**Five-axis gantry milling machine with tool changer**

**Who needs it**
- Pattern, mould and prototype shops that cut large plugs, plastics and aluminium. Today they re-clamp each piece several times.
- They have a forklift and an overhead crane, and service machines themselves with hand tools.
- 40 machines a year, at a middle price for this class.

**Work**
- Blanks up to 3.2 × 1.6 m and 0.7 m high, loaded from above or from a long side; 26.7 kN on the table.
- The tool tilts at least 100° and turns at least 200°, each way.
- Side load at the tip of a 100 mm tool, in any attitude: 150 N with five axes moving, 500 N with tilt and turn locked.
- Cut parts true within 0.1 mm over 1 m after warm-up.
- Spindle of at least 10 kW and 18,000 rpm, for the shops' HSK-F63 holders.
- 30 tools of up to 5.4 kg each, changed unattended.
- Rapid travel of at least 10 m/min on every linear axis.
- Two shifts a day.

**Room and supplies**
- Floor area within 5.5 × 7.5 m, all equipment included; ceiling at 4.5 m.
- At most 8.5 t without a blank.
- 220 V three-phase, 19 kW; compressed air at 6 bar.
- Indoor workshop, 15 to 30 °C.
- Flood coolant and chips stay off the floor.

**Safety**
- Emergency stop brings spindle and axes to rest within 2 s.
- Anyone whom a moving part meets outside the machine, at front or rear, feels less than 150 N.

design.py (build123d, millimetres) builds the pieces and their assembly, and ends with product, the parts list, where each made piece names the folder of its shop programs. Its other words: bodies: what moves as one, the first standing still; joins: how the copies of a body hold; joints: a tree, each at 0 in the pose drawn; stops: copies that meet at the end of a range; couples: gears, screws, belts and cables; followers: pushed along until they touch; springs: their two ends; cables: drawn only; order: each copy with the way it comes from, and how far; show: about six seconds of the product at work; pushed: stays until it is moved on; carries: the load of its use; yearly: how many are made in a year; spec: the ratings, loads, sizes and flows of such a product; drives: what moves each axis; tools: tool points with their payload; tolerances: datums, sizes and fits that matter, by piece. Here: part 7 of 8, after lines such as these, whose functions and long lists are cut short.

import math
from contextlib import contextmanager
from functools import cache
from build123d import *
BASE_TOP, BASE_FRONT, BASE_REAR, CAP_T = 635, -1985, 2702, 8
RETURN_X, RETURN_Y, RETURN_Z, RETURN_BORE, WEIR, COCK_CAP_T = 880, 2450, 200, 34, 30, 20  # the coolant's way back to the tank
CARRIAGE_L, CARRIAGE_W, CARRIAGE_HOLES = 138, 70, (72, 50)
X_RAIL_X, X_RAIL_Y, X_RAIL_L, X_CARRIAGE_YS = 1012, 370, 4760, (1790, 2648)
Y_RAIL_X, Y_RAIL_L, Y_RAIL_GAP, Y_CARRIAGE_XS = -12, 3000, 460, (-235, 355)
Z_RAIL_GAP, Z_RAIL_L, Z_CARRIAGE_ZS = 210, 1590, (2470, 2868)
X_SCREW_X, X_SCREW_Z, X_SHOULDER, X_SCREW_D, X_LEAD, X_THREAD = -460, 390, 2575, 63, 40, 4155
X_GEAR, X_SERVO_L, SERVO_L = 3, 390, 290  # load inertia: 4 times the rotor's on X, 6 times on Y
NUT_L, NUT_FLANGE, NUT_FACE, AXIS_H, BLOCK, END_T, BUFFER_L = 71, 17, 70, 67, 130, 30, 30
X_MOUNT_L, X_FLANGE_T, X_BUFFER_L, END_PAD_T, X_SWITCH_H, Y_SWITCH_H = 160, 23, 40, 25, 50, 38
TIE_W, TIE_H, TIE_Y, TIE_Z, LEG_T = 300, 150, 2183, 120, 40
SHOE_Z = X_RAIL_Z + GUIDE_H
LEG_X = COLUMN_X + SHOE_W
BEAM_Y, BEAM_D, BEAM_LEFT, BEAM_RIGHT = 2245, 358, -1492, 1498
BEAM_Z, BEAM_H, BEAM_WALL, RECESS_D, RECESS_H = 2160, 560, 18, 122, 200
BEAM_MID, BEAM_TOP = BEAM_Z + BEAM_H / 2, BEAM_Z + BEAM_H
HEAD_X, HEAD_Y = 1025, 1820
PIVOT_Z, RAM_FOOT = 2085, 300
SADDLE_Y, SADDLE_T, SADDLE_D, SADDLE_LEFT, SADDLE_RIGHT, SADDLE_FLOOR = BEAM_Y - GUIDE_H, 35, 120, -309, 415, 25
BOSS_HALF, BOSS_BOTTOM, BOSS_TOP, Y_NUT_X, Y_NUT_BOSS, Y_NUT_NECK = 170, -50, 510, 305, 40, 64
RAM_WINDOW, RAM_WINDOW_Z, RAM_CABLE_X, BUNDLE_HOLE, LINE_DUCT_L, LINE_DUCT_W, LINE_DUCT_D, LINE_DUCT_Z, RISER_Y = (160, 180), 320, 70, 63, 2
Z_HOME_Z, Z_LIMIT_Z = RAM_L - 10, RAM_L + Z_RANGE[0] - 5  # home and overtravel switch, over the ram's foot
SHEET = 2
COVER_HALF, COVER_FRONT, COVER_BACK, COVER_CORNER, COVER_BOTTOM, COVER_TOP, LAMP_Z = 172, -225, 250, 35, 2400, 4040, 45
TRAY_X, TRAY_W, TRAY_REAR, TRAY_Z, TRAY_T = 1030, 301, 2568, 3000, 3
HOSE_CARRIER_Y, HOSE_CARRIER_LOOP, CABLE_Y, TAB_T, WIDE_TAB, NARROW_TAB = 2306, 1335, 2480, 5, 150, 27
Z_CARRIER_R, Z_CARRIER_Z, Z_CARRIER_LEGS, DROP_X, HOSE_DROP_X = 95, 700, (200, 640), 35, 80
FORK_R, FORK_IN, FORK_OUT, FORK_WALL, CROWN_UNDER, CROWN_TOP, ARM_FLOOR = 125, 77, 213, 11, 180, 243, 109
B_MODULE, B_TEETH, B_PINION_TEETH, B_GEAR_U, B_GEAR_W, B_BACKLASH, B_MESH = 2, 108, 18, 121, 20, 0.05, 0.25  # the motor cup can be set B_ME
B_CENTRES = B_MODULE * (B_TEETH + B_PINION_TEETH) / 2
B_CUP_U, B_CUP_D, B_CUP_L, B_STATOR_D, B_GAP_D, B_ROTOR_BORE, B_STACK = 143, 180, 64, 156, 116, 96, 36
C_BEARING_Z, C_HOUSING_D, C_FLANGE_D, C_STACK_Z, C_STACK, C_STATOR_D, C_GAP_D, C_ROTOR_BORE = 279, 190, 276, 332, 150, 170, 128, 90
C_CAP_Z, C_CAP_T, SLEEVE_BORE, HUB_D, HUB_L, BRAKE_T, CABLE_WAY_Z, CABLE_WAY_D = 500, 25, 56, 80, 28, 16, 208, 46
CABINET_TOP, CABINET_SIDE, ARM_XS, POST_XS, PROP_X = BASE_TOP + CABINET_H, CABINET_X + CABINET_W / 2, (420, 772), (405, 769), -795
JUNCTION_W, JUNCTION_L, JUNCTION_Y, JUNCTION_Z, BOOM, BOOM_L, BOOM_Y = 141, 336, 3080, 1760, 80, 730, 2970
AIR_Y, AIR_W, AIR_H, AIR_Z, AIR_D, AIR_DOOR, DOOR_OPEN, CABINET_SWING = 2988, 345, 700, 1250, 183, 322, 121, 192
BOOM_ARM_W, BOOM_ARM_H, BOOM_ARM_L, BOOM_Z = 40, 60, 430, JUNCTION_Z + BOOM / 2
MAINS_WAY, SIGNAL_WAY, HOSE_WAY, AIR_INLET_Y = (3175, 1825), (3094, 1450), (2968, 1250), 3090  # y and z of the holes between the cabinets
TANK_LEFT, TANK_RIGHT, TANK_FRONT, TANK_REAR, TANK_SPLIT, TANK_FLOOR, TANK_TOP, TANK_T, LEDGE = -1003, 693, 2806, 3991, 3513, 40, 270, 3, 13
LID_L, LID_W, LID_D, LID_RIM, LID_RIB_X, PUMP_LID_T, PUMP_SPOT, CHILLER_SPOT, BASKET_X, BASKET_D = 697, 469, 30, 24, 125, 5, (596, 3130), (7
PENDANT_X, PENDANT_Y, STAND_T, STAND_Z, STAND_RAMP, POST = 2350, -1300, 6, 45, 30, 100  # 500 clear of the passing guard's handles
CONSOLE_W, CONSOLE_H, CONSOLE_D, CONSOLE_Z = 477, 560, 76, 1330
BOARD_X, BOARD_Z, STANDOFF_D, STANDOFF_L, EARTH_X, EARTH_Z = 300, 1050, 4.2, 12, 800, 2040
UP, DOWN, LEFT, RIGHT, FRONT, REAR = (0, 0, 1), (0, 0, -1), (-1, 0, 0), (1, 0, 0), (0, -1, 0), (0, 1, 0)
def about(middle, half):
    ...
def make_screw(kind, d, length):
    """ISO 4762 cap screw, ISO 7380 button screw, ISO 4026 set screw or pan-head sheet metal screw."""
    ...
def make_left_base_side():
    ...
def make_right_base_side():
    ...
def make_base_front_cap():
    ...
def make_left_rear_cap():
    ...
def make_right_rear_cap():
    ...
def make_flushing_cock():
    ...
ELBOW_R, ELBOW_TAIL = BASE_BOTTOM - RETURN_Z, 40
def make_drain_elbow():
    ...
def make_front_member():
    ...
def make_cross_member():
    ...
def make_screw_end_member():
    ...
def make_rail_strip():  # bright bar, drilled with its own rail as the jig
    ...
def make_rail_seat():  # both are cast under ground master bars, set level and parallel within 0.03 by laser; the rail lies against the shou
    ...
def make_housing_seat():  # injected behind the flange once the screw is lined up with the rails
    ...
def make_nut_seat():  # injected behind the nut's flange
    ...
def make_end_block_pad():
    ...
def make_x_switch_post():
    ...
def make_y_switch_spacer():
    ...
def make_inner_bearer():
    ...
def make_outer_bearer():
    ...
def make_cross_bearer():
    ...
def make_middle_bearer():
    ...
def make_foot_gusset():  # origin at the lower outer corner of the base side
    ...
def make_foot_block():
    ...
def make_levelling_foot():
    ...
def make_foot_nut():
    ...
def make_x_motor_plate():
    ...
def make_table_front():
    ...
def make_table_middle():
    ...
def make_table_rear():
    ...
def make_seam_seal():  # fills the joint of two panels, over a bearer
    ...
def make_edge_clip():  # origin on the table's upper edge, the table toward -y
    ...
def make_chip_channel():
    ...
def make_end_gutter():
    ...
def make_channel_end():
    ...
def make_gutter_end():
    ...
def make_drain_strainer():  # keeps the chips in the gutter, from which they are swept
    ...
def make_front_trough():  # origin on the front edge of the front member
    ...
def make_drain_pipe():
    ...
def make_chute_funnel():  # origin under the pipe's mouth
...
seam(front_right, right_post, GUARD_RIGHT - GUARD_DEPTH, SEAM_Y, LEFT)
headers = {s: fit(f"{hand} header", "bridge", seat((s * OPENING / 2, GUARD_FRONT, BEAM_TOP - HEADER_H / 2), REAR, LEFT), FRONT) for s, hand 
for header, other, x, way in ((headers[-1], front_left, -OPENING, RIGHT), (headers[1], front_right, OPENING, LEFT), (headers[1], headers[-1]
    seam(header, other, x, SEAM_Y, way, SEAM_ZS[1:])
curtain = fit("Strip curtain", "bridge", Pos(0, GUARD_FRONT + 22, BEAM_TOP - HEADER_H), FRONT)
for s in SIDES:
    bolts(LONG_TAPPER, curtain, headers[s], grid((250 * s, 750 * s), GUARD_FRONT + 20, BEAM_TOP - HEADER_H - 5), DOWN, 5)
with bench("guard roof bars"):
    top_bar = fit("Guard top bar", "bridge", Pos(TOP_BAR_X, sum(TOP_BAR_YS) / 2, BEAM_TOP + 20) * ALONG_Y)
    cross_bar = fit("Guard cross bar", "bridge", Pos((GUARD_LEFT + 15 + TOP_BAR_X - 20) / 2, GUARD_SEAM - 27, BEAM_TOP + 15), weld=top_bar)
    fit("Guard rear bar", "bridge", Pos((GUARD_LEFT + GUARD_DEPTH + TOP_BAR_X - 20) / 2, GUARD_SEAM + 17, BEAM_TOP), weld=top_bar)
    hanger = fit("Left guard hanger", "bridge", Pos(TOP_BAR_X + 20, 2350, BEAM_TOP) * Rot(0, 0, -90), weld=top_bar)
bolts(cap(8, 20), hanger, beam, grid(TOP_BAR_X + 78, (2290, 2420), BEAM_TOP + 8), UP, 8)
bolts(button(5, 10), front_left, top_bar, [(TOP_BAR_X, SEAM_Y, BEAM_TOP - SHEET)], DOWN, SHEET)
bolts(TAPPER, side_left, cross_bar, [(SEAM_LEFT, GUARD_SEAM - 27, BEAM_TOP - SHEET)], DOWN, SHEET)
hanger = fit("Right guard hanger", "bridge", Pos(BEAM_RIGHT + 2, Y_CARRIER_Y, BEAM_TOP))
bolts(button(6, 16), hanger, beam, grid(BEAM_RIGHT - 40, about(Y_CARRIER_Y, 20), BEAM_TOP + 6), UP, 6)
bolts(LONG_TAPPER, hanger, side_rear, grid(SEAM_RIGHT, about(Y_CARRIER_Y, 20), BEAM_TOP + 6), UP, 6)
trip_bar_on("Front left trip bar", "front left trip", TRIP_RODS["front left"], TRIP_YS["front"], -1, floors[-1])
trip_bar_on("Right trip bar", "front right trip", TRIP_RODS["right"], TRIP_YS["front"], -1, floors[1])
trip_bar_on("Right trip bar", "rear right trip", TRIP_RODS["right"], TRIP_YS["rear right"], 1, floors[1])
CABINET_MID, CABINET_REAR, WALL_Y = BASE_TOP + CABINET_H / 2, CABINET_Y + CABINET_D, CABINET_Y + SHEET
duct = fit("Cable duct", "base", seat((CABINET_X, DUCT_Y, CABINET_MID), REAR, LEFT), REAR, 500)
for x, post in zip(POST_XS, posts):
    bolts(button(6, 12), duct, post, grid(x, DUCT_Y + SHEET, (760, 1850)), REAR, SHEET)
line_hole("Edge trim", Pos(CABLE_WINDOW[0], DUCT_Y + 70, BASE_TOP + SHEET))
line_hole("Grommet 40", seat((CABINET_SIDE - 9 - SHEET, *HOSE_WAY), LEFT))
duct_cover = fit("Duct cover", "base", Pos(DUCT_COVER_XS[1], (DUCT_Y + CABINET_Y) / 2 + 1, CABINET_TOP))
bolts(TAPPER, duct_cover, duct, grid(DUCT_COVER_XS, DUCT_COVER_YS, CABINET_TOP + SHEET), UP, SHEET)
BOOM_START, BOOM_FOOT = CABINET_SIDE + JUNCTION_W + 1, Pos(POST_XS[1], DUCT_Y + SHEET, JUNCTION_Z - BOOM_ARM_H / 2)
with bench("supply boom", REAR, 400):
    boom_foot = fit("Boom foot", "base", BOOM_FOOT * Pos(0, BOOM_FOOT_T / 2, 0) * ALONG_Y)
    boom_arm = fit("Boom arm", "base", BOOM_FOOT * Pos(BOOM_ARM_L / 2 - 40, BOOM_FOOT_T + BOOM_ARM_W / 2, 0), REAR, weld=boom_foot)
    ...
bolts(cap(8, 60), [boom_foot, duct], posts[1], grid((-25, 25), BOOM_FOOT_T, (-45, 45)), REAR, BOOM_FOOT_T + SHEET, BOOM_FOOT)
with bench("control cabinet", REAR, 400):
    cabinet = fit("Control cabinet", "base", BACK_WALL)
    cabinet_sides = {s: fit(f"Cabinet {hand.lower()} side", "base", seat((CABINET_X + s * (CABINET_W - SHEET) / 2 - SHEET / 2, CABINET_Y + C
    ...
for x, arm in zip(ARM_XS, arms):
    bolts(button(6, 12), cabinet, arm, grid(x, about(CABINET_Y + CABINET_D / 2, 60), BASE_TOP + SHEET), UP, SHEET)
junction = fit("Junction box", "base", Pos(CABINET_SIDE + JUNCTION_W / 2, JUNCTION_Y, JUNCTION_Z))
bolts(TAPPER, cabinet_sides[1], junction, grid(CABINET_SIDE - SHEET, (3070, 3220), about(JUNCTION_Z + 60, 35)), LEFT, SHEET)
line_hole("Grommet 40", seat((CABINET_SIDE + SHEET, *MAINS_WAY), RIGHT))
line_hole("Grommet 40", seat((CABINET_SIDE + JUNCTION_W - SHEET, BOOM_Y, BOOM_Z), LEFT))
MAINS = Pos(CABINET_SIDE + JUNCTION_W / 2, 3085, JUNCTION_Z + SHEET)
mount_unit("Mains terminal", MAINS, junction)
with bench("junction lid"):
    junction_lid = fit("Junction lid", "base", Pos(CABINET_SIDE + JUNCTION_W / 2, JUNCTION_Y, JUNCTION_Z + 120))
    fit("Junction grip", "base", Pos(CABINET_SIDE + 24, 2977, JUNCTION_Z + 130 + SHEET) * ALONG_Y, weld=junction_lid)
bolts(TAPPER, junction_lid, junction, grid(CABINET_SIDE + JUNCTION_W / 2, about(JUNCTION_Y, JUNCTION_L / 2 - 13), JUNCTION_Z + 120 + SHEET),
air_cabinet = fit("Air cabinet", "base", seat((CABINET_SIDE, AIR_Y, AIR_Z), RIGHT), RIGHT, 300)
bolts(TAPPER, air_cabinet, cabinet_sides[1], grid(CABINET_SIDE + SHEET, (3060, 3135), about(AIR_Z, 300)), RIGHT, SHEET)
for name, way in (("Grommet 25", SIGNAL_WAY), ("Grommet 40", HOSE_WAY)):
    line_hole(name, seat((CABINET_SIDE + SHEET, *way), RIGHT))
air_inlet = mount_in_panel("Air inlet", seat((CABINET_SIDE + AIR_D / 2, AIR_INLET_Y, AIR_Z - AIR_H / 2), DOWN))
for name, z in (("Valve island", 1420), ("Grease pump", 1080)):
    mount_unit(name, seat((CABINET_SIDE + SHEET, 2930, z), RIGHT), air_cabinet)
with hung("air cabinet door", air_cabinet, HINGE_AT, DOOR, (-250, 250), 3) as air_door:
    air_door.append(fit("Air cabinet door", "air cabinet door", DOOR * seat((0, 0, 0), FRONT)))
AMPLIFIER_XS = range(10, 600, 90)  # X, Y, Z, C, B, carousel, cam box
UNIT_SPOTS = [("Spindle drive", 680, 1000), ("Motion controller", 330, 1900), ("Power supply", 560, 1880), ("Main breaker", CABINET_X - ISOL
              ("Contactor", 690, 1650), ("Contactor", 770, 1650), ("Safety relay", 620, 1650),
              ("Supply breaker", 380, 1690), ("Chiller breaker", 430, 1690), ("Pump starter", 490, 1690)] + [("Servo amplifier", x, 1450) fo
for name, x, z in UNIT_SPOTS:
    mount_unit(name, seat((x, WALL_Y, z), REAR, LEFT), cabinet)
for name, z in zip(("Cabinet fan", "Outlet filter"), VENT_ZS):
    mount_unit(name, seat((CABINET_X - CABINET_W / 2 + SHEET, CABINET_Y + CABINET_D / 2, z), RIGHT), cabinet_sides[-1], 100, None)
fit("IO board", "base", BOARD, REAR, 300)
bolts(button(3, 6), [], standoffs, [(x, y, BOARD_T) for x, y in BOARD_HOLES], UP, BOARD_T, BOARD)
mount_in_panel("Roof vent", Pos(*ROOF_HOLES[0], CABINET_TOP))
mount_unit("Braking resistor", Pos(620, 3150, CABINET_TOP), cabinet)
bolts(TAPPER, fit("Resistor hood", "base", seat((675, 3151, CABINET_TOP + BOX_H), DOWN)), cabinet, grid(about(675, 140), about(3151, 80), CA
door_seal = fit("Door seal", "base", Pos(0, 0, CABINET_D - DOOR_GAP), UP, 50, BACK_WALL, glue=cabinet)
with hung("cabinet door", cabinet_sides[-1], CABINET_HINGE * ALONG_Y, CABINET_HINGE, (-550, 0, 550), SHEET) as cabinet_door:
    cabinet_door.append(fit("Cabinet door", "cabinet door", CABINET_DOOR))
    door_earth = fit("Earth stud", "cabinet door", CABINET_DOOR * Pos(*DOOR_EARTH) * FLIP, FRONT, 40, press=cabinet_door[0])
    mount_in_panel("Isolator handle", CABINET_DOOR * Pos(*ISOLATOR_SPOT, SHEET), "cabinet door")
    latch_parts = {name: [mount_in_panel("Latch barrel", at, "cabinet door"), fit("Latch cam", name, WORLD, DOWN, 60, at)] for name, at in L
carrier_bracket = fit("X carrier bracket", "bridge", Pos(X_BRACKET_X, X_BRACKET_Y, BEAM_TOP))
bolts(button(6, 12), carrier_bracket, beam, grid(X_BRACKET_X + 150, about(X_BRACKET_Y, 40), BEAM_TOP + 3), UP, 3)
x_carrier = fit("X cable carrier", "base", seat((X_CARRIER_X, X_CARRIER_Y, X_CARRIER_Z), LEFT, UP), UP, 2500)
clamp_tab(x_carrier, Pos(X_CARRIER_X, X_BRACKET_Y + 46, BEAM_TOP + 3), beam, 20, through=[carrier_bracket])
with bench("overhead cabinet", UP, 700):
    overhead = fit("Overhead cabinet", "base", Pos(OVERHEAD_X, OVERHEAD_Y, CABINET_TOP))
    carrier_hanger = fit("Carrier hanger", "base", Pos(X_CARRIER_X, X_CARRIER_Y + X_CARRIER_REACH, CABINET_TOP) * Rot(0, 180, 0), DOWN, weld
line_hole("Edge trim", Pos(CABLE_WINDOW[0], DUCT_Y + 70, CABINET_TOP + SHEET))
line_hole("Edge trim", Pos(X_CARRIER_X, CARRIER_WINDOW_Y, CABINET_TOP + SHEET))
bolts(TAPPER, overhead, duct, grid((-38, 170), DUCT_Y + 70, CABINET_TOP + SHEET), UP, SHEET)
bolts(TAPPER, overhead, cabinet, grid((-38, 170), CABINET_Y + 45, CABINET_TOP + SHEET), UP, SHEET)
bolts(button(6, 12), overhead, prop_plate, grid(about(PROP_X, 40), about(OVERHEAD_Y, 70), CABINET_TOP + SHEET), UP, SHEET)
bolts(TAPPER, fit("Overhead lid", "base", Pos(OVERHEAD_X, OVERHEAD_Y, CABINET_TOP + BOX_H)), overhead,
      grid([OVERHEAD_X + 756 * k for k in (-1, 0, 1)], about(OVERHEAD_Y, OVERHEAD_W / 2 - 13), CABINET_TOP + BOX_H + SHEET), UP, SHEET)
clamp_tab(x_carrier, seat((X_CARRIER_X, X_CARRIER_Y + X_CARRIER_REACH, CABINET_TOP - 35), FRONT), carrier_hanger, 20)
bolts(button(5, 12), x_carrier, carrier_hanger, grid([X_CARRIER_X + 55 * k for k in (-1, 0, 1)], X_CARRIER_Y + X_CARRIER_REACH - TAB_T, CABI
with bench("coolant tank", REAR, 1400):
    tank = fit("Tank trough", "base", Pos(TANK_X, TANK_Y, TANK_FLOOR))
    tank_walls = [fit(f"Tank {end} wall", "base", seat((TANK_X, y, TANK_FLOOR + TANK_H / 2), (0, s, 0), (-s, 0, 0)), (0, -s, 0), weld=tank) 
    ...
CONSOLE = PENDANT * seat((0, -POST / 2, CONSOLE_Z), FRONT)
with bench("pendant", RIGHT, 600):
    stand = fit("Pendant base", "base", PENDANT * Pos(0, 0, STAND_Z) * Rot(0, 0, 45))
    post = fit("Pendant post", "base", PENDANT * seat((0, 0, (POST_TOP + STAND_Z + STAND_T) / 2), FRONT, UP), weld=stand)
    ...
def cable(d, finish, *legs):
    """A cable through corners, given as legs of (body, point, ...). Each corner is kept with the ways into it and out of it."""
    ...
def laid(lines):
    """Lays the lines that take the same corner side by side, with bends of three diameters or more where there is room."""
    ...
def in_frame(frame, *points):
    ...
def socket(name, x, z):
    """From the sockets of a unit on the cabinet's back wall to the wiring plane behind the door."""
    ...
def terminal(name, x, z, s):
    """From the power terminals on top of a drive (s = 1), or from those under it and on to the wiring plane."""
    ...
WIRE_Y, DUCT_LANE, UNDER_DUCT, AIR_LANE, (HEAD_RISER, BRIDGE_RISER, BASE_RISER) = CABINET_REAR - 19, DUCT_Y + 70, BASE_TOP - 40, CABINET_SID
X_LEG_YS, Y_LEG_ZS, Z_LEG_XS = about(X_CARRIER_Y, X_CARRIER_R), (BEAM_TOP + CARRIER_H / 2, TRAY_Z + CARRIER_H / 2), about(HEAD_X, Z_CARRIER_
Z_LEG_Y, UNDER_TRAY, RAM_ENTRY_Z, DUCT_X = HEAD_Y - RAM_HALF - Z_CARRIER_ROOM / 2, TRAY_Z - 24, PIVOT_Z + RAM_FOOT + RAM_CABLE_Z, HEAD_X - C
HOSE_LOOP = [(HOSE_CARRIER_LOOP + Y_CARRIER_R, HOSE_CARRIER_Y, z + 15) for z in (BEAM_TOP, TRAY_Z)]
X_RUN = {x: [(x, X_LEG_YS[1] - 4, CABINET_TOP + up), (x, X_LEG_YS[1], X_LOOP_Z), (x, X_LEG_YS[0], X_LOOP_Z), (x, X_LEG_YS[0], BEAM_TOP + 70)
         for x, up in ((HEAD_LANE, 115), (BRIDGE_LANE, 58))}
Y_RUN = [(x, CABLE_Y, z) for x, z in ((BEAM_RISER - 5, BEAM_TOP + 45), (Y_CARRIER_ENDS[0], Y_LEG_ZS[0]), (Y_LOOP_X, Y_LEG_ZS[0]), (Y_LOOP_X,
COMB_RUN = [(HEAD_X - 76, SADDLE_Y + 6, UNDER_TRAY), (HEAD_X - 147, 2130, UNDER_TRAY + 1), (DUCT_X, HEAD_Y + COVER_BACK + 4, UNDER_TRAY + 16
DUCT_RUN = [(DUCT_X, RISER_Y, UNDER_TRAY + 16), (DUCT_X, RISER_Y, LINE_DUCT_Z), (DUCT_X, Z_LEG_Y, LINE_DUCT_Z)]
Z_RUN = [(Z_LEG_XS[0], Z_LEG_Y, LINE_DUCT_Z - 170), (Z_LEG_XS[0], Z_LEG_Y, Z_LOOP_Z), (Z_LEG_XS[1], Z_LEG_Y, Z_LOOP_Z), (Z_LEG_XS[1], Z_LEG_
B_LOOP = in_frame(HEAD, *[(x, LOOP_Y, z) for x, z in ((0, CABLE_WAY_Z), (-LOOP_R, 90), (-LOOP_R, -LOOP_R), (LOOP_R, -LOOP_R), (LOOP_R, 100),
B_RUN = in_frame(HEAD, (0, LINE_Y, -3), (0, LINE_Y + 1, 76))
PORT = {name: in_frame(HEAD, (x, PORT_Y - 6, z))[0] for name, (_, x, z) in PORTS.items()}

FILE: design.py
# Where a bundle lies flat: its height, and the direction of that height as it comes to the corner
FLAT = {**{(x, WIRE_Y, CABLE_WINDOW[1]): (24, REAR) for x in (HEAD_RISER, BRIDGE_RISER, BASE_RISER)},
        **{p: (high, way) for run in X_RUN.values() for p, high, way in zip(run, (30, 38, 38, 38), (REAR, REAR, UP, REAR))},
        **{p: (34, way) for p, way in zip(Y_RUN[1:5], (UP, UP, RIGHT, UP))}, **{p: (34, way) for p, way in zip(Z_RUN, (RIGHT, RIGHT, UP, RIGHT))},
        **{p: (LINE_DUCT_D - 3, way) for p, way in zip(COMB_RUN + DUCT_RUN, (UP, (1, 0, 2), RIGHT, RIGHT, RIGHT, RIGHT))},
        **{p: (33, way) for p, way in zip(B_RUN, (UP, REAR))}}


def from_cabinet(start, x):
    rise = [(start[-1][0], WIRE_Y, 1700 if start[-1][2] < 1600 else 1740)] * (not 1600 <= start[-1][2] <= 1800)
    return ("base", *start, *rise, (x, WIRE_Y, CABLE_WINDOW[1] - 130), (x, WIRE_Y, CABLE_WINDOW[1]), (x, DUCT_LANE, CABLE_WINDOW[1]))


def from_air_cabinet(start, x):
    return ("base", start, (AIR_LANE, *start[1:]), (AIR_LANE, *HOSE_WAY), (x, *HOSE_WAY), (x, DUCT_LANE, HOSE_WAY[1] + 200))


def from_tank(start, x):
    return ("base", *start, (x, DUCT_LANE, BASE_TOP + 80))


def down_duct(start, *points):
    return from_cabinet(start, BASE_RISER), ("base", (BASE_RISER, DUCT_LANE, UNDER_DUCT - 10), *points)


def to_bridge(start, source=from_cabinet, x=BRIDGE_RISER, lane_x=BRIDGE_LANE):
    """Up the duct, along the overhead cabinet and through the X carrier."""
    run = X_RUN[lane_x]
    return source(start, x), ("base", (x, DUCT_LANE, run[0][2]), *run[:2]), ("bridge", *run[2:])


def to_changer(start, source, *points):
    """On through the beam, out of its left end and into the changer's housing."""
    return (*to_bridge(start, source), OUT_OF_BEAM, ("bridge", (BEAM_LEFT - 70, 2300, BEAM_MID - 10), *in_frame(CHANGER, (-513, 420, 2200), (-513, 420, 2077.5), (-513, 200, 2077.5), *points)))


def to_saddle(start, source):
    """On through the beam and the hose carrier, and down through the tray."""
    drop, y = TRAY_X + HOSE_DROP_X, HOSE_CARRIER_Y
    return (*to_bridge(start, source), ("bridge", (BRIDGE_LANE, CABLE_Y, BEAM_TOP - 70), (HOSE_RISER, y, BEAM_TOP - 70), (HOSE_RISER, y, BEAM_TOP + 21), (HOSE_CARRIER_ENDS[0], y, BEAM_TOP + 15), HOSE_LOOP[0]),
            ("saddle", HOSE_LOOP[1], (HOSE_CARRIER_ENDS[1], y, TRAY_Z + 15), (drop, y, TRAY_Z + 24), (drop, y, UNDER_TRAY - 25)))


def to_ram(start, source=from_cabinet):
    """On through the beam and the Y carrier, under the tray, past the ram in the line ducts and through the Z carrier."""
    return (*to_bridge(start, source, HEAD_RISER, HEAD_LANE), ("bridge", (HEAD_LANE, CABLE_Y, BEAM_TOP - 120), (BEAM_RISER - 5, CABLE_Y, BEAM_TOP - 120), *Y_RUN[:3]),
            ("saddle", *Y_RUN[3:], (TRAY_X + DROP_X, CABLE_Y, UNDER_TRAY - 55), (HEAD_X - 70, 2300, UNDER_TRAY - 10), *COMB_RUN, *DUCT_RUN, *Z_RUN[:2]), ("ram", *Z_RUN[2:]))


def to_pendant(start, gland, *points):
    """Across the floor, through a gland, and up the post into the console."""
    y = spot(WHERE[gland])[1]
    return (*down_duct(start, (BASE_RISER, 2750, UNDER_DUCT), (BASE_RISER, 2750, 10), (BASE_RISER, y, 6)),
            ("base", *in_frame(WHERE[gland], (-180, 0, 6 - STAND_Z), (-100, 0, -GLAND_R), (0, 0, -GLAND_R), (0, 0, 100)), *in_frame(CONSOLE, (0, -200, -POST / 2), (0, 0, -POST / 2), (0, 0, 36), *points)))


def trip_lead(g):
    """From a trip switch's plug, along the floor to behind its rod."""
    return in_frame(WHERE[g["switch"]], *[(x, y, 13) for x, y in ((30, 0), (52, 0), (52, -70), (15, -140), (15, -260))])


def z_switch_lead(s, over_foot):
    """From under the tray, along a side of the head cover to a Z switch's plug."""
    plug_z = PIVOT_Z + RAM_FOOT + over_foot
    return [(HEAD_X + s * 157, y, z) for y, z in ((2120, UNDER_TRAY), (2055, UNDER_TRAY), (2055, plug_z), (HEAD_Y + 30, plug_z))]


OUT_OF_BEAM = ("bridge", (BRIDGE_LANE, CABLE_Y, BEAM_MID), (BEAM_LEFT - 70, CABLE_Y, BEAM_MID))
INTO_RAM = ("ram", (HEAD_X + RAM_CABLE_X, Z_LEG_Y, RAM_ENTRY_Z + 4), (HEAD_X + RAM_CABLE_X, HEAD_Y, RAM_ENTRY_Z + 4), (HEAD_X, HEAD_Y, RAM_ENTRY_Z - 300), (HEAD_X, HEAD_Y, PIVOT_Z + 720))
INTO_FORK = ("fork", *in_frame(HEAD, (0, 0, CABLE_WAY_Z)), B_LOOP[0])
AXES = dict(zip(("X", "Y", "Z", "C", "B", "carousel", "cam box"), AMPLIFIER_XS))
AMPLIFIER, MOTOR = ({axis: way("Servo amplifier", x, 1450, *s) for axis, x in AXES.items()} for way, *s in ((socket,), (terminal, -1)))
DC_BUS = [terminal("Servo amplifier", x, 1450, 1) for x in AMPLIFIER_XS]
SOCKET, LOAD_SIDE = {name: socket(name, x, z) for name, x, z in UNIT_SPOTS}, socket("Contactor", 690, 1650)
BREAKER = (*SOCKET["Main breaker"], (660, WIRE_Y, 1992))
IO_PLUG, PE = ((BOARD_X, WALL_Y + 14, BOARD_Z + 38), (BOARD_X, WIRE_Y, BOARD_Z + 38)), ((EARTH_X, WALL_Y + 16, EARTH_Z), (EARTH_X, WIRE_Y, EARTH_Z))
VALVES, GREASE_PUMP, CHILLER_TOP = (CABINET_SIDE + 106, 2930, 1502), (CABINET_SIDE + 116, 2930, 1172), TANK_TOP + PUMP_LID_T + 280
POWER, MAINS_LEAD, SIGNAL, HOSE, GREASE, EARTH, SAFETY = "orange plastic", "black rubber", "grey plastic", "blue plastic", "black plastic", "green and yellow plastic", "yellow plastic"


def link(d, finish, a, b):
    return cable(d, finish, ("base", *a, *b[::-1]))


def chain(d, finish, ends):
    return [link(d, finish, a, b) for a, b in zip(ends, ends[1:])]

CABINET_WIRING = [
    cable(24, MAINS_LEAD, ("base", (BOOM_START + 2 * BOOM_L, BOOM_Y, BOOM_Z), *in_frame(MAINS, (0, BOOM_Y - 3085, 38), (0, -40, 35)))),
    *3 * [cable(8, MAINS_LEAD, ("base", *in_frame(MAINS, (0, 40, 35), (0, 85, 63)), (719, 3170, MAINS_WAY[1]), (719, 3100, MAINS_WAY[1]), (719, 3100, 1880))),  # a wire for each phase
          link(8, MAINS_LEAD, (*SOCKET["Main breaker"], (770, WIRE_Y, 1992)), SOCKET["Contactor"]), link(8, MAINS_LEAD, SOCKET["Contactor"], LOAD_SIDE),
          link(8, MAINS_LEAD, (*LOAD_SIDE, (690, WIRE_Y, 1400)), terminal("Spindle drive", 690, 1000, 1))],
    cable(8, EARTH, ("base", *in_frame(MAINS, (20, 40, 35), (20, 99, 63)), (EARTH_X, 3184, MAINS_WAY[1]), (EARTH_X, 3184, EARTH_Z), PE[0])),
    cable(6, EARTH, ("base", PE[0], (EARTH_X, 3170, EARTH_Z), (80, 3170, EARTH_Z)), ("cabinet door", *in_frame(WHERE[door_earth], (0, 0, 60), (0, 0, 16)))),
    *[link(7, MAINS_LEAD, a, SOCKET[b]) for a, b in ((BREAKER, "Supply breaker"), (BREAKER, "Chiller breaker"), (LOAD_SIDE, "Pump starter"), (SOCKET["Supply breaker"], "Power supply"))],
    link(14, "red plastic", (terminal("Spindle drive", 640, 1000, 1)[0], (640, *DC_BUS[0][1][1:])), DC_BUS[-1]), *chain(14, "red plastic", DC_BUS),
    cable(8, MAINS_LEAD, ("base", terminal("Spindle drive", 780, 1000, 1)[0], (780, DC_BUS[0][0][1], 1760), (760, 3206, 2060), (720, 3206, CABINET_TOP - 30), (720, 3206, CABINET_TOP + 50), (660, 3206, CABINET_TOP + 50))),
    *[link(6.5, SIGNAL, SOCKET["Power supply"], end) for end in (SOCKET["Motion controller"], SOCKET["Safety relay"], IO_PLUG)],
    *[link(5, SIGNAL, SOCKET["Motion controller"], end) for end in (SOCKET["Spindle drive"], IO_PLUG)],
    *chain(5, SIGNAL, [SOCKET["Motion controller"], *AMPLIFIER.values()]),  # command bus
    *chain(6.5, "blue plastic", [*AMPLIFIER.values(), SOCKET["Power supply"]]),  # 24 V
    *chain(5, SAFETY, [*AMPLIFIER.values(), SOCKET["Safety relay"], SOCKET["Spindle drive"]]),  # stop input and safe torque off
    *[link(4, SAFETY, SOCKET["Safety relay"], end) for end in (LOAD_SIDE, SOCKET["Contactor"])],  # coil and mirror contact
    *[link(4, SIGNAL, IO_PLUG, end) for end in (SOCKET["Pump starter"], ((-10, 3154, 832), (60, 3154, 832), (60, WIRE_Y, 832)))],
    *[link(6, SIGNAL, IO_PLUG, (end, (AIR_LANE, *end[1:]), (AIR_LANE, *SIGNAL_WAY), (810, *SIGNAL_WAY), (810, WIRE_Y - 10, SIGNAL_WAY[1]), (720, WIRE_Y, 1300))) for end in (VALVES, GREASE_PUMP)],
    cable(12, HOSE, ("base", *in_frame(WHERE[air_inlet], (0, 0, -20), (0, 0, -480)), (CABINET_SIDE + AIR_D / 2, 3000, 1400)))]
X_PLUG = (X_SCREW_X + 86, X_SHOULDER + X_MOUNT_L + X_SERVO_L - 24, X_SCREW_Z + 23)
BASE_LINES = [
    cable(15, POWER, *down_duct(MOTOR["X"], (-260, DUCT_LANE, UNDER_DUCT), (-260, *X_PLUG[1:]), X_PLUG)),
    cable(4, SIGNAL, *down_duct(IO_PLUG, (BASE_RISER, 2712, UNDER_DUCT), (BASE_RISER, 2712, BASE_TOP + 4), (-900, 2712, BASE_TOP + 4), *in_frame(X_HOME, (55, 0, -40), (55, 0, 13), (30, 0, 13)))),
    cable(8, MAINS_LEAD, from_cabinet(SOCKET["Chiller breaker"], BASE_RISER), ("base", (BASE_RISER, DUCT_LANE, CHILLER_TOP))),
    cable(8, MAINS_LEAD, *down_duct(SOCKET["Pump starter"], (300, DUCT_LANE, UNDER_DUCT), (300, PUMP_SPOT[1], 440), (PUMP_SPOT[0] - 75, PUMP_SPOT[1], 440))),
    cable(8, EARTH, *down_duct(PE, *in_frame(WHERE[base_earth], (0, 0, 90), (0, 0, 7)))),
    *[cable(40, "black rubber", ("base", (s * (RETURN_X - ELBOW_R - ELBOW_TAIL), RETURN_Y, RETURN_Z), (x, RETURN_Y, RETURN_Z), (x, SPOUT_Y, RETURN_Z))) for s, x in zip(SIDES, SPOUT_XS)]]
PENDANT_LINES = [
    cable(10, MAINS_LEAD, *to_pendant(SOCKET["Motion controller"], elbow_glands[1], (40, 135, 36), (40, 135, CONSOLE_D + SHEET))),
    cable(8, SAFETY, *to_pendant(SOCKET["Safety relay"], elbow_glands[0], (-100, 60, 12), (*STOP_SPOT, 8), (*STOP_SPOT, 33))),
    *[cable(4, SIGNAL, ("base", *in_frame(CONSOLE, (40, 135, CONSOLE_D + SHEET), (40, 135, 40), *end))) for end in (
        ((40, -120, 40), (40, -120, CONSOLE_D + SHEET)), ((*JOG_SPOT, 20), (*JOG_SPOT, 48)), ((BEACON_X, 200, 38), (BEACON_X, 260, 38)))],
    cable(6, MAINS_LEAD, ("base", *in_frame(CONSOLE, (40, 135, CONSOLE_D + SHEET), (40, 135, 40), (*LEAD_SPOT, 30), (*LEAD_SPOT, CONSOLE_D + 60)), *in_frame(WHERE[remote], (0, 0, 100), (0, 0, 60))))]
Y_PLUG_X, Y_PLUG_Y, Y_PLUG_Z = Y_SHOULDER - BLOCK - SERVO_L + 24, BEAM_Y + RECESS_D - AXIS_H + 17, BEAM_MID + 69
TRIPS = [trip_lead(g) for g in trip_guides["rear left trip"][::-1] + trip_guides["front left trip"] + trip_guides["front right trip"] + trip_guides["rear right trip"]]
OVER_OPENING = [(-1230, 1500, 803), (-1030, 1304, 880), (-1030, 1304, 2640), (1030, 1304, 2640), (1030, 1304, 880)]
BRIDGE_LINES = [
    cable(13, POWER, *to_bridge(MOTOR["Y"]), ("bridge", *[(x, y, Y_PLUG_Z - 2) for x, y in ((BRIDGE_LANE, CABLE_Y), (Y_CABLE_HOLE[0], CABLE_Y), (Y_CABLE_HOLE[0], Y_PLUG_Y))], (Y_PLUG_X, Y_PLUG_Y, Y_PLUG_Z))),
    cable(11, POWER, *to_changer(MOTOR["carousel"], from_cabinet, (-437, 120, 2318), (-437, 12, 2318), (-437, 12, 2296))),
    cable(11, POWER, *to_changer(MOTOR["cam box"], from_cabinet, (-480, 120, 2120), (-480, 50, 2120))),
    *[cable(d, finish, *to_changer(start, source, (-619, 170, z), (-619, 56, z)))  # air to both ends of the tipper, and its sensors
      for d, finish, start, source, z in ((6, HOSE, VALVES, from_air_cabinet, 1970), (6, HOSE, VALVES, from_air_cabinet, 1996), (4, SIGNAL, IO_PLUG, from_cabinet, 1983))],
    cable(7, SAFETY, *to_bridge(SOCKET["Safety relay"]), OUT_OF_BEAM, ("bridge", (BEAM_LEFT - 70, 2440, 2300), (BEAM_LEFT - 70, 2440, 950), (TRIPS[0][1][0], 2440, TRIPS[0][1][2]), *TRIPS[0][1::-1])),
    *[cable(5, SAFETY, ("bridge", *a, *OVER_OPENING * (a[0][0] < 0 < b[0][0]), *b[::-1])) for a, b in zip(TRIPS, TRIPS[1:])],  # from trip switch to trip switch
    cable(4, SIGNAL, *to_bridge(IO_PLUG), ("bridge", (BRIDGE_LANE, CABLE_Y, BEAM_MID), (BEAM_RIGHT + 6, CABLE_Y, BEAM_MID), *in_frame(Y_HOME, (BEAM_RIGHT - 1394, 0, 13), (30, 0, 13)))),
    cable(8, EARTH, *to_bridge(PE)[:2], ("bridge", *X_RUN[BRIDGE_LANE][2:4], (BRIDGE_LANE, 2540, BEAM_TOP + 70), *in_frame(WHERE[beam_earth], (0, 0, 70), (0, 0, 7)))),
    cable(6, SIGNAL, *to_saddle(IO_PLUG, from_cabinet), ("saddle", (TRAY_X + HOSE_DROP_X, 2120, UNDER_TRAY), (HEAD_X + 158, 2060, UNDER_TRAY), (HEAD_X + 158, Z_LEG_Y, UNDER_TRAY),
          *in_frame(lamp_at, (158, 0, HEAD_Y + COVER_FRONT - Z_LEG_Y), (0, 0, -30), (0, 0, 0)))),
    cable(4, SIGNAL, ("saddle", (TRAY_X + HOSE_DROP_X, 2120, UNDER_TRAY), *z_switch_lead(1, Z_HOME_Z))),
    cable(4, SIGNAL, *to_saddle(AMPLIFIER["Z"], from_cabinet), ("saddle", (TRAY_X + HOSE_DROP_X, 2120, UNDER_TRAY), *z_switch_lead(-1, Z_LIMIT_Z)))]
SHOE_TEE, SADDLE_TEE = {s: (s * 1150, TIE_Y + 155, SHOE_Z - 12) for s in SIDES}, (TRAY_X + HOSE_DROP_X, SADDLE_Y + 14, UNDER_TRAY)
GREASE_LINES = [
    cable(6, GREASE, *to_bridge(GREASE_PUMP, from_air_cabinet)[:2], ("bridge", *X_RUN[BRIDGE_LANE][2:4], (BRIDGE_LANE, 2540, BEAM_TOP + 70)),
          ("bridge", (-1150, 2540, BEAM_TOP + 70), (-1150, 2608, BEAM_TOP + 70), (-1150, 2608, COLUMN_Z + 16), (-1150, 2734, COLUMN_Z + 16), (-1150, 2734, SHOE_Z - 12), SHOE_TEE[-1])),
    cable(4, GREASE, ("bridge", SHOE_TEE[-1], *[(s * (LEG_X - 5), TIE_Y + 155, z) for s, z in ((-1, SHOE_Z - 12), (-1, 150), (1, 150), (1, SHOE_Z - 12))], SHOE_TEE[1])),
    cable(4, GREASE, ("bridge", *[(X_SCREW_X, y, z) for y, z in ((TIE_Y + 155, 150), (TIE_Y + 155, 300), (TIE_Y + 60, 300), (TIE_Y + 60, X_SCREW_Z - 47.5))])),
    *[cable(4, GREASE, ("bridge", SHOE_TEE[s], *[(s * x, y + t * (CARRIAGE_L / 2 + off), SHOE_Z - 12) for x, off in ((1150, 20), (X_RAIL_X, 20), (X_RAIL_X, 0))])) for s in SIDES for y, t in zip(X_CARRIAGE_YS, (1, -1))],
    cable(6, GREASE, *to_saddle(GREASE_PUMP, from_air_cabinet), ("saddle", SADDLE_TEE)),
    *[cable(4, GREASE, ("saddle", SADDLE_TEE, (*SADDLE_TEE[:2], z), (HEAD_X + x, SADDLE_TEE[1], z))) for x, z in
      [(Y_NUT_X - 37, BEAM_MID)] + [(x - math.copysign(CARRIAGE_L / 2, x), z) for x in Y_CARRIAGE_XS for z in about(BEAM_MID, Y_RAIL_GAP / 2)]],
    *[cable(4, GREASE, ("saddle", SADDLE_TEE, (SADDLE_TEE[0], 2100, UNDER_TRAY), *[(HEAD_X + s * x, y, z) for x, y, z in ((147, 2100, UNDER_TRAY), (147, 2057, UNDER_TRAY), *way)])) for s, way in
      [(s, [(147, 2057, z + 90), (105, 2057, z + 90), (105, 2057, z + CARRIAGE_L / 2)]) for s in SIDES for z in Z_CARRIAGE_ZS] + [(1, [(147, 2057, 2555), (BLOCK / 2, 2057, 2555)])]]]
Z_PLUG, = in_frame(WHERE[z_drive["servo"][0]], (62, 17, 24 - SERVO_L))
SPINDLE_LINES = [*4 * [(9, POWER, terminal("Spindle drive", 680, 1000, -1), from_cabinet, "power")], (8, SIGNAL, SOCKET["Spindle drive"], from_cabinet, "encoder"),
                 (16, "black rubber", ((PUMP_SPOT[0] - 75, 3090, 330), (245, 3090, 330), (245, 3090, UNDER_DUCT - 10), (HEAD_RISER, DUCT_LANE, UNDER_DUCT - 10)), from_tank, "coolant"),
                 *[(10, HOSE, ((HEAD_RISER + x, DUCT_LANE, CHILLER_TOP),), from_tank, port) for x, port in ((-20, "water in"), (20, "water out"))],
                 *[(6, HOSE, VALVES, from_air_cabinet, port) for port in ("release", "sealing air")]]
HEAD_LINES = [
    cable(13, POWER, *to_ram(MOTOR["Z"]), ("ram", *[(x, y, Z_PLUG[2]) for x, y in ((Z_LEG_XS[1], Z_LEG_Y), (Z_LEG_XS[1], HEAD_Y), (HEAD_X - 115, HEAD_Y + 60), (HEAD_X - 115, Z_PLUG[1]))], Z_PLUG)),
    cable(6, EARTH, *to_ram(PE), ("ram", *in_frame(WHERE[ram_earth], (0, 0, Z_CARRIER_ROOM / 2), (0, 0, 7)))),
    *[cable(d, finish, *to_ram(start, source), INTO_RAM, INTO_FORK, ("fork", *B_LOOP[1:4]), ("spindle carrier", *B_LOOP[4:], *B_RUN, PORT[port])) for d, finish, start, source, port in SPINDLE_LINES],
    *[cable(d, finish, *to_ram(start, source), INTO_RAM, ("ram", *in_frame(HEAD, *way))) for d, finish, start, source, way in (
        (9, POWER, MOTOR["C"], from_cabinet, [(-84, 0, 630), (-84, 0, 545), (-78.5, 0, 530), (-78.5, 0, C_STACK_Z + C_STACK + 11)]),
        (5, SIGNAL, AMPLIFIER["C"], from_cabinet, [(84, 0, 630), (84, 0, C_CAP_Z + C_CAP_T + 32)]),
        *[(4, HOSE, VALVES, from_air_cabinet, [(x, -95, 630), (x, -95, 533), (x, -72, 533)]) for x in (-8, 8)])],
    cable(7, POWER, *to_ram(MOTOR["B"]), INTO_RAM, ("ram", *in_frame(HEAD, (0, -23, 590))),
          ("fork", *in_frame(HEAD, (0, -23, B_CENTRES + 72), (0, -B_GEAR_U - 5, B_CENTRES + 72), (0, -B_CUP_U + 5, B_CENTRES + 68), (0, -B_CUP_U - 10, B_CENTRES + 68)))),
    *[cable(4, finish, *to_ram(start, source), INTO_RAM, INTO_FORK, ("fork", *in_frame(IDLE, *way))) for finish, start, source, way in (
        (SIGNAL, AMPLIFIER["B"], from_cabinet, [(-120, 0, ARM_FLOOR + 20), (-60, -98, ARM_FLOOR + 20), (40, -98, ARM_FLOOR + 20), (84, -40, ARM_FLOOR + 20), (84, -8, ARM_FLOOR + 20)]),
        *[(HOSE, VALVES, from_air_cabinet, [(-130, x, ARM_FLOOR + 8), (-72, x, ARM_FLOOR + 8)]) for x in (-8, 8)])]]
CABLES = laid(CABINET_WIRING + BASE_LINES + PENDANT_LINES + BRIDGE_LINES + GREASE_LINES + HEAD_LINES)

if __name__ == "__main__":
    assembly = Compound(children=[
        *[at * make_left_base_side() for at in AT["Left base side"]],  # Left base side
        *[at * make_front_member() for at in AT["Front member"]],  # Front member
        *[at * make_screw_end_member() for at in AT["Screw end member"]],  # Screw end member
        *[at * make_cross_member() for at in AT["Cross member"]],  # Cross member
        *[at * make_right_base_side() for at in AT["Right base side"]],  # Right base side
        *[at * make_x_motor_plate() for at in AT["X motor plate"]],  # X motor plate
        *[at * make_end_block_pad() for at in AT["End block pad"]],  # End block pad
        *[at * make_cabinet_arm() for at in AT["Cabinet arm"]],  # Cabinet arm
        *[at * make_base_front_cap() for at in AT["Base front cap"]],  # Base front cap
        *[at * make_left_rear_cap() for at in AT["Left rear cap"]],  # Left rear cap
        *[at * make_drain_elbow() for at in AT["Drain elbow"]],  # Drain elbow
        *[at * make_inner_bearer() for at in AT["Inner bearer"]],  # Inner bearer
        *[at * make_outer_bearer() for at in AT["Outer bearer"]],  # Outer bearer
        *[at * make_cross_bearer() for at in AT["Cross bearer"]],  # Cross bearer
        *[at * make_foot_gusset() for at in AT["Foot gusset"]],  # Foot gusset
        *[at * make_foot_block() for at in AT["Foot block"]],  # Foot block
        *[at * make_rail_strip() for at in AT["Rail strip"]],  # Rail strip
        *[at * make_right_rear_cap() for at in AT["Right rear cap"]],  # Right rear cap
        *[at * make_middle_bearer() for at in AT["Middle bearer"]],  # Middle bearer
        *[at * make_cabinet_post() for at in AT["Cabinet post"]],  # Cabinet post
        *[at * make_cabinet_post_cap() for at in AT["Cabinet post cap"]],  # Cabinet post cap
        *[at * make_prop_arm() for at in AT["Prop arm"]],  # Prop arm
        *[at * make_prop_post() for at in AT["Prop post"]],  # Prop post
        *[at * make_prop_plate() for at in AT["Prop plate"]],  # Prop plate
        *[at * make_x_switch_post() for at in AT["X switch post"]],  # X switch post
        *[at * make_home_switch() for at in AT["Home switch"]],  # Home switch
        *[at * make_screw("Cap", 4, 30) for at in AT["Cap screw M4x30, thread lock"]],  # Cap screw M4x30, thread lock
        *[at * make_earth_bolt() for at in AT["Earth bolt"]],  # Earth bolt
        *[at * make_levelling_foot() for at in AT["Levelling foot"]],  # Levelling foot
        *[at * make_foot_nut() for at in AT["Foot nut"]],  # Foot nut
        *[at * make_x_buffer() for at in AT["X buffer"]],  # X buffer
        *[at * make_rail_seat() for at in AT["Rail seat"]],  # Rail seat
        *[at * make_x_rail() for at in AT["X rail"]],  # X rail
        *[at * make_x_carriage() for at in AT["X carriage"]],  # X carriage
        *[at * make_screw("Cap", 8, 30) for at in AT["Cap screw M8x30, thread lock"]],  # Cap screw M8x30, thread lock
        *[at * make_chip_channel() for at in AT["Chip channel"]],  # Chip channel
        *[at * make_channel_end() for at in AT["Channel end"]],  # Channel end
        *[at * make_drain_strainer() for at in AT["Drain strainer"]],  # Drain strainer
        *[at * make_screw("Button", 5, 10) for at in AT["Button screw M5x10, thread lock"]],  # Button screw M5x10, thread lock
        *[at * make_end_gutter() for at in AT["End gutter"]],  # End gutter
        *[at * make_gutter_end() for at in AT["Gutter end"]],  # Gutter end
        *[at * make_flushing_cock() for at in AT["Flushing cock"]],  # Flushing cock
        *[at * make_cross_tie() for at in AT["Cross tie"]],  # Cross tie
        *[at * make_x_nut_plate() for at in AT["X nut plate"]],  # X nut plate
        *[at * make_nut_gusset() for at in AT["Nut gusset"]],  # Nut gusset
        *[at * make_tie_leg() for at in AT["Tie leg"]],  # Tie leg
        *[at * make_buffer_bar() for at in AT["Buffer bar"]],  # Buffer bar
        *[at * make_left_floor_arm() for at in AT["Left floor arm"]],  # Left floor arm
        *[at * make_right_floor_arm() for at in AT["Right floor arm"]],  # Right floor arm
        *[at * make_x_ball_screw() for at in AT["X ball screw"]],  # X ball screw
        *[at * make_x_ball_nut() for at in AT["X ball nut"]],  # X ball nut
        *[at * make_nut_seat() for at in AT["Nut seat"]],  # Nut seat
        *[at * make_screw("Cap", 10, 40) for at in AT["Cap screw M10x40, thread lock"]],  # Cap screw M10x40, thread lock
        *[at * make_x_motor_housing() for at in AT["X motor housing"]],  # X motor housing
        *[at * make_bearing_ring("Large thrust pair", False) for at in AT["Large thrust pair inner ring"]],  # Large thrust pair inner ring
        *[at * make_bearing_ring("Large thrust pair", True) for at in AT["Large thrust pair outer ring"]],  # Large thrust pair outer ring
        *[at * make_x_bearing_cap() for at in AT["X bearing cap"]],  # X bearing cap
        *[at * make_screw("Cap", 6, 25) for at in AT["Cap screw M6x25, thread lock"]],  # Cap screw M6x25, thread lock
        *[at * make_housing_seat() for at in AT["Housing seat"]],  # Housing seat
        *[at * make_screw("Cap", 12, 45) for at in AT["Cap screw M12x45, thread lock"]],  # Cap screw M12x45, thread lock
        *[at * make_lock_nut_m40() for at in AT["Lock nut M40"]],  # Lock nut M40
        *[at * make_x_servo() for at in AT["X servo"]],  # X servo
        *[at * make_x_servo_shaft() for at in AT["X servo shaft"]],  # X servo shaft
        *[at * make_x_servo_rotor() for at in AT["X servo rotor"]],  # X servo rotor
        *[at * make_x_coupling() for at in AT["X coupling"]],  # X coupling
        *[at * make_screw("Cap", 12, 40) for at in AT["Cap screw M12x40, thread lock"]],  # Cap screw M12x40, thread lock
        *[at * make_x_end_block() for at in AT["X end block"]],  # X end block
        *[at * make_bearing_ring("End bearing", False) for at in AT["End bearing inner ring"]],  # End bearing inner ring
        *[at * make_bearing_ring("End bearing", True) for at in AT["End bearing outer ring"]],  # End bearing outer ring
        *[at * make_shaft_circlip() for at in AT["Shaft circlip"]],  # Shaft circlip
        *[at * make_screw("Cap", 10, 130) for at in AT["Cap screw M10x130, thread lock"]],  # Cap screw M10x130, thread lock
        *[at * make_table_front() for at in AT["Table front"]],  # Table front
        *[at * make_table_middle() for at in AT["Table middle"]],  # Table middle
        *[at * make_table_rear() for at in AT["Table rear"]],  # Table rear
        *[at * make_screw("Cap", 12, 30) for at in AT["Cap screw M12x30, thread lock"]],  # Cap screw M12x30, thread lock
        *[at * make_seam_seal() for at in AT["Seam seal"]],  # Seam seal
        *[at * make_edge_clip() for at in AT["Edge clip"]],  # Edge clip
        *[at * make_screw("Button", 6, 16) for at in AT["Button screw M6x16, thread lock"]],  # Button screw M6x16, thread lock
        *[at * make_rear_apron() for at in AT["Rear apron"]],  # Rear apron
        *[at * make_rear_kerb() for at in AT["Rear kerb"]],  # Rear kerb
        *[at * make_front_trough() for at in AT["Front trough"]],  # Front trough
        *[at * make_screw("Button", 5, 12) for at in AT["Button screw M5x12, thread lock"]],  # Button screw M5x12, thread lock
        *[at * make_drain_pipe() for at in AT["Drain pipe"]],  # Drain pipe
        *[at * make_chute_funnel() for at in AT["Chute funnel"]],  # Chute funnel
        *[at * make_left_chute_hood() for at in AT["Left chute hood"]],  # Left chute hood
        *[at * make_chute_cheek() for at in AT["Chute cheek"]],  # Chute cheek
        *[at * make_chute_stay() for at in AT["Chute stay"]],  # Chute stay
        *[at * make_right_chute_hood() for at in AT["Right chute hood"]],  # Right chute hood
        *[at * make_left_shoe() for at in AT["Left shoe"]],  # Left shoe
        *[at * make_left_column() for at in AT["Left column"]],  # Left column
        *[at * make_screw("Cap", 16, 70) for at in AT["Cap screw M16x70, thread lock"]],  # Cap screw M16x70, thread lock
        *[at * make_dowel() for at in AT["Dowel"]],  # Dowel
        *[at * make_screw("Cap", 8, 50) for at in AT["Cap screw M8x50, thread lock"]],  # Cap screw M8x50, thread lock
        *[at * make_right_shoe() for at in AT["Right shoe"]],  # Right shoe
        *[at * make_right_column() for at in AT["Right column"]],  # Right column
        *[at * make_beam() for at in AT["Beam"]],  # Beam
        *[at * make_column_cover() for at in AT["Column cover"]],  # Column cover
        *[at * make_y_rail() for at in AT["Y rail"]],  # Y rail
        *[at * make_y_carriage() for at in AT["Y carriage"]],  # Y carriage
        *[at * make_y_ball_screw() for at in AT["Y ball screw"]],  # Y ball screw
        *[at * make_y_ball_nut() for at in AT["Y ball nut"]],  # Y ball nut
        *[at * make_nut_housing() for at in AT["Nut housing"]],  # Nut housing
        *[at * make_motor_block() for at in AT["Motor block"]],  # Motor block
        *[at * make_bearing_ring("Thrust pair", False) for at in AT["Thrust pair inner ring"]],  # Thrust pair inner ring
        *[at * make_bearing_ring("Thrust pair", True) for at in AT["Thrust pair outer ring"]],  # Thrust pair outer ring
        *[at * make_bearing_cap() for at in AT["Bearing cap"]],  # Bearing cap
        *[at * make_screw("Cap", 6, 20) for at in AT["Cap screw M6x20, thread lock"]],  # Cap screw M6x20, thread lock
        *[at * make_buffer() for at in AT["Buffer"]],  # Buffer
        *[at * make_wide_buffer() for at in AT["Wide buffer"]],  # Wide buffer
        *[at * make_lock_nut_m30() for at in AT["Lock nut M30"]],  # Lock nut M30
        *[at * make_y_servo() for at in AT["Y servo"]],  # Y servo
        *[at * make_y_servo_rotor() for at in AT["Y servo rotor"]],  # Y servo rotor
        *[at * make_coupling() for at in AT["Coupling"]],  # Coupling
        *[at * make_screw("Cap", 8, 25) for at in AT["Cap screw M8x25, thread lock"]],  # Cap screw M8x25, thread lock
        *[at * make_end_block() for at in AT["End block"]],  # End block
        *[at * make_y_switch_spacer() for at in AT["Y switch spacer"]],  # Y switch spacer
        *[at * make_screw("Cap", 4, 70) for at in AT["Cap screw M4x70, thread lock"]],  # Cap screw M4x70, thread lock
        *[at * make_way_cover() for at in AT["Way cover"]],  # Way cover
        *[at * make_ram() for at in AT["Ram"]],  # Ram
        *[at * make_z_rail() for at in AT["Z rail"]],  # Z rail
        *[at * make_z_carriage() for at in AT["Z carriage"]],  # Z carriage
        *[at * make_z_ball_screw() for at in AT["Z ball screw"]],  # Z ball screw
        *[at * make_z_ball_nut() for at in AT["Z ball nut"]],  # Z ball nut
        *[at * make_z_servo() for at in AT["Z servo"]],  # Z servo
        *[at * make_z_servo_rotor() for at in AT["Z servo rotor"]],  # Z servo rotor
        *[at * make_saddle() for at in AT["Saddle"]],  # Saddle
        *[at * make_screw("Cap", 8, 35) for at in AT["Cap screw M8x35, thread lock"]],  # Cap screw M8x35, thread lock
        *[at * make_screw("Cap", 8, 45) for at in AT["Cap screw M8x45, thread lock"]],  # Cap screw M8x45, thread lock
        *[at * make_screw("Cap", 10, 90) for at in AT["Cap screw M10x90, thread lock"]],  # Cap screw M10x90, thread lock
        *[at * make_c_sleeve() for at in AT["C sleeve"]],  # C sleeve
        *[at * make_c_seal_ring() for at in AT["C seal ring"]],  # C seal ring
        *[at * make_c_seal() for at in AT["C seal"]],  # C seal
        *[at * make_c_flange_seal() for at in AT["C flange seal"]],  # C flange seal
        *[at * make_bearing_ring("Head roller bearing", False) for at in AT["Head roller bearing inner ring"]],  # Head roller bearing inner ring
        *[at * make_bearing_ring("Head roller bearing", True) for at in AT["Head roller bearing outer ring"]],  # Head roller bearing outer ring
        *[at * make_lock_nut_m95() for at in AT["Lock nut M95"]],  # Lock nut M95
        *[at * make_c_housing() for at in AT["C housing"]],  # C housing
        *[at * make_c_stator() for at in AT["C stator"]],  # C stator
        *[at * make_c_rotor() for at in AT["C rotor"]],  # C rotor
        *[at * make_screw("Set", 6, 12) for at in AT["Set screw M6x12, thread lock"]],  # Set screw M6x12, thread lock
        *[at * make_c_cap() for at in AT["C cap"]],  # C cap
        *[at * make_screw("Cap", 5, 35) for at in AT["Cap screw M5x35, thread lock"]],  # Cap screw M5x35, thread lock
        *[at * make_bearing_ring("Head ball bearing", False) for at in AT["Head ball bearing inner ring"]],  # Head ball bearing inner ring
        *[at * make_bearing_ring("Head ball bearing", True) for at in AT["Head ball bearing outer ring"]],  # Head ball bearing outer ring
        *[at * make_ring_brake() for at in AT["Ring brake"]],  # Ring brake
        *[at * make_encoder_ring() for at in AT["Encoder ring"]],  # Encoder ring
        *[at * make_screw("Cap", 4, 10) for at in AT["Cap screw M4x10, thread lock"]],  # Cap screw M4x10, thread lock
        *[at * make_encoder_reader() for at in AT["Encoder reader"]],  # Encoder reader
        *[at * make_screw("Cap", 3, 12) for at in AT["Cap screw M3x12, thread lock"]],  # Cap screw M3x12, thread lock
        *[at * make_fork() for at in AT["Fork"]],  # Fork
        *[at * make_screw("Cap", 10, 80) for at in AT["Cap screw M10x80, thread lock"]],  # Cap screw M10x80, thread lock
        *[at * make_b_drive_seal() for at in AT["B drive seal"]],  # B drive seal

        *[at * make_b_idle_seal() for at in AT["B idle seal"]],  # B idle seal
        *[at * make_spindle_carrier() for at in AT["Spindle carrier"]],  # Spindle carrier
        *[at * make_spindle_cartridge() for at in AT["Spindle cartridge"]],  # Spindle cartridge
        *[at * make_spindle_shaft() for at in AT["Spindle shaft"]],  # Spindle shaft
        *[at * make_spindle_collet() for at in AT["Spindle collet"]],  # Spindle collet
        *[at * make_screw("Cap", 6, 30) for at in AT["Cap screw M6x30, thread lock"]],  # Cap screw M6x30, thread lock
        *[at * make_carrier_cap() for at in AT["Carrier cap"]],  # Carrier cap
        *[at * make_screw("Cap", 6, 70) for at in AT["Cap screw M6x70, thread lock"]],  # Cap screw M6x70, thread lock
        *[at * make_b_spacer() for at in AT["B spacer"]],  # B spacer
        *[at * make_b_clamp_ring() for at in AT["B clamp ring"]],  # B clamp ring
        *[at * make_screw("Button", 5, 20) for at in AT["Button screw M5x20, thread lock"]],  # Button screw M5x20, thread lock
        *[at * make_b_gear() for at in AT["B gear"]],  # B gear
        *[at * make_b_gear_spring() for at in AT["B gear spring"]],  # B gear spring
        *[at * make_b_split_gear() for at in AT["B split gear"]],  # B split gear
        *[at * make_screw("Cap", 8, 70) for at in AT["Cap screw M8x70, thread lock"]],  # Cap screw M8x70, thread lock
        *[at * make_b_motor_cup() for at in AT["B motor cup"]],  # B motor cup
        *[at * make_b_pinion() for at in AT["B pinion"]],  # B pinion
        *[at * make_bearing_ring("Pinion bearing", False) for at in AT["Pinion bearing inner ring"]],  # Pinion bearing inner ring
        *[at * make_bearing_ring("Pinion bearing", True) for at in AT["Pinion bearing outer ring"]],  # Pinion bearing outer ring
        *[at * make_pinion_bearing_cap() for at in AT["Pinion bearing cap"]],  # Pinion bearing cap
        *[at * make_screw("Button", 3, 10) for at in AT["Button screw M3x10, thread lock"]],  # Button screw M3x10, thread lock
        *[at * make_pinion_spacer() for at in AT["Pinion spacer"]],  # Pinion spacer
        *[at * make_key_8x7() for at in AT["Key 8x7"]],  # Key 8x7
        *[at * make_b_rotor_bell() for at in AT["B rotor bell"]],  # B rotor bell
        *[at * make_b_stator() for at in AT["B stator"]],  # B stator
        *[at * make_b_rotor() for at in AT["B rotor"]],  # B rotor
        *[at * make_end_washer() for at in AT["End washer"]],  # End washer
        *[at * make_screw("Set", 8, 25) for at in AT["Set screw M8x25, thread lock"]],  # Set screw M8x25, thread lock
        *[at * make_screw("Cap", 5, 80) for at in AT["Cap screw M5x80, thread lock"]],  # Cap screw M5x80, thread lock
        *[at * make_b_idle_trunnion() for at in AT["B idle trunnion"]],  # B idle trunnion
        *[at * make_fork_gasket() for at in AT["Fork gasket"]],  # Fork gasket
        *[at * make_fork_cover() for at in AT["Fork cover"]],  # Fork cover
        *[at * make_screw("Button", 4, 12) for at in AT["Button screw M4x12, thread lock"]],  # Button screw M4x12, thread lock
        *[at * make_ram_cover() for at in AT["Ram cover"]],  # Ram cover
        *[at * make_tool_holder() for at in AT["Tool holder"]],  # Tool holder
        *[at * make_z_cable_carrier() for at in AT["Z cable carrier"]],  # Z cable carrier
        *[at * make_narrow_carrier_clamp() for at in AT["Narrow carrier clamp"]],  # Narrow carrier clamp
        *[at * make_head_cover_front() for at in AT["Head cover front"]],  # Head cover front
        *[at * make_head_cover_side() for at in AT["Head cover side"]],  # Head cover side
        *[at * make_head_cover_back() for at in AT["Head cover back"]],  # Head cover back
        *[at * make_line_duct() for at in AT["Line duct"]],  # Line duct
        *[at * make_z_switch() for at in AT["Z switch"]],  # Z switch
        *[at * make_nyloc_nut_m5() for at in AT["Nyloc nut M5"]],  # Nyloc nut M5
        *[at * make_head_cover_top() for at in AT["Head cover top"]],  # Head cover top
        *[at * make_screw("Sheet", 4.8, 9.5) for at in AT["Sheet screw 4.8x9.5"]],  # Sheet screw 4.8x9.5
        *[at * make_screw("Button", 6, 12) for at in AT["Button screw M6x12, thread lock"]],  # Button screw M6x12, thread lock
        *[at * make_work_light() for at in AT["Work light"]],  # Work light
        *[at * make_screw("Sheet", 4.8, 16) for at in AT["Sheet screw 4.8x16"]],  # Sheet screw 4.8x16
        *[at * make_saddle_tray() for at in AT["Saddle tray"]],  # Saddle tray
        *[at * make_tray_bracket() for at in AT["Tray bracket"]],  # Tray bracket
        *[at * make_grommet("Grommet 63") for at in AT["Grommet 63"]],  # Grommet 63
        *[at * make_grommet("Grommet 20") for at in AT["Grommet 20"]],  # Grommet 20
        *[at * make_screw("Cap", 8, 20) for at in AT["Cap screw M8x20, thread lock"]],  # Cap screw M8x20, thread lock
        *[at * make_y_cable_carrier() for at in AT["Y cable carrier"]],  # Y cable carrier
        *[at * make_hose_carrier() for at in AT["Hose carrier"]],  # Hose carrier
        *[at * make_wide_carrier_clamp() for at in AT["Wide carrier clamp"]],  # Wide carrier clamp
        *[at * make_changer_plate() for at in AT["Changer plate"]],  # Changer plate
        *[at * make_carousel_axle() for at in AT["Carousel axle"]],  # Carousel axle
        *[at * make_tipper_cylinder() for at in AT["Tipper cylinder"]],  # Tipper cylinder
        *[at * make_tipper_rod() for at in AT["Tipper rod"]],  # Tipper rod
        *[at * make_tipper_fork() for at in AT["Tipper fork"]],  # Tipper fork
        *[at * make_screw("Cap", 8, 55) for at in AT["Cap screw M8x55, thread lock"]],  # Cap screw M8x55, thread lock
        *[at * make_screw("Cap", 5, 60) for at in AT["Cap screw M5x60, thread lock"]],  # Cap screw M5x60, thread lock
        *[at * make_pocket_stop() for at in AT["Pocket stop"]],  # Pocket stop
        *[at * make_screw("Set", 6, 20) for at in AT["Set screw M6x20, thread lock"]],  # Set screw M6x20, thread lock
        *[at * make_cam_box_spacer() for at in AT["Cam box spacer"]],  # Cam box spacer
        *[at * make_cam_box() for at in AT["Cam box"]],  # Cam box
        *[at * make_cam_box_quill() for at in AT["Cam box quill"]],  # Cam box quill
        *[at * make_cam_box_shaft() for at in AT["Cam box shaft"]],  # Cam box shaft
        *[at * make_screw("Cap", 10, 110) for at in AT["Cap screw M10x110, thread lock"]],  # Cap screw M10x110, thread lock
        *[at * make_double_arm() for at in AT["Double arm"]],  # Double arm
        *[at * make_grip_slide() for at in AT["Grip slide"]],  # Grip slide
        *[at * make_slide_spring() for at in AT["Slide spring"]],  # Slide spring
        *[at * make_slide_guide() for at in AT["Slide guide"]],  # Slide guide
        *[at * make_lock_plunger() for at in AT["Lock plunger"]],  # Lock plunger
        *[at * make_lock_spring() for at in AT["Lock spring"]],  # Lock spring
        *[at * make_lock_sleeve() for at in AT["Lock sleeve"]],  # Lock sleeve
        *[at * make_lock_stem() for at in AT["Lock stem"]],  # Lock stem
        *[at * make_carousel_servo() for at in AT["Carousel servo"]],  # Carousel servo
        *[at * make_carousel_servo_shaft() for at in AT["Carousel servo shaft"]],  # Carousel servo shaft
        *[at * make_carousel_pinion() for at in AT["Carousel pinion"]],  # Carousel pinion
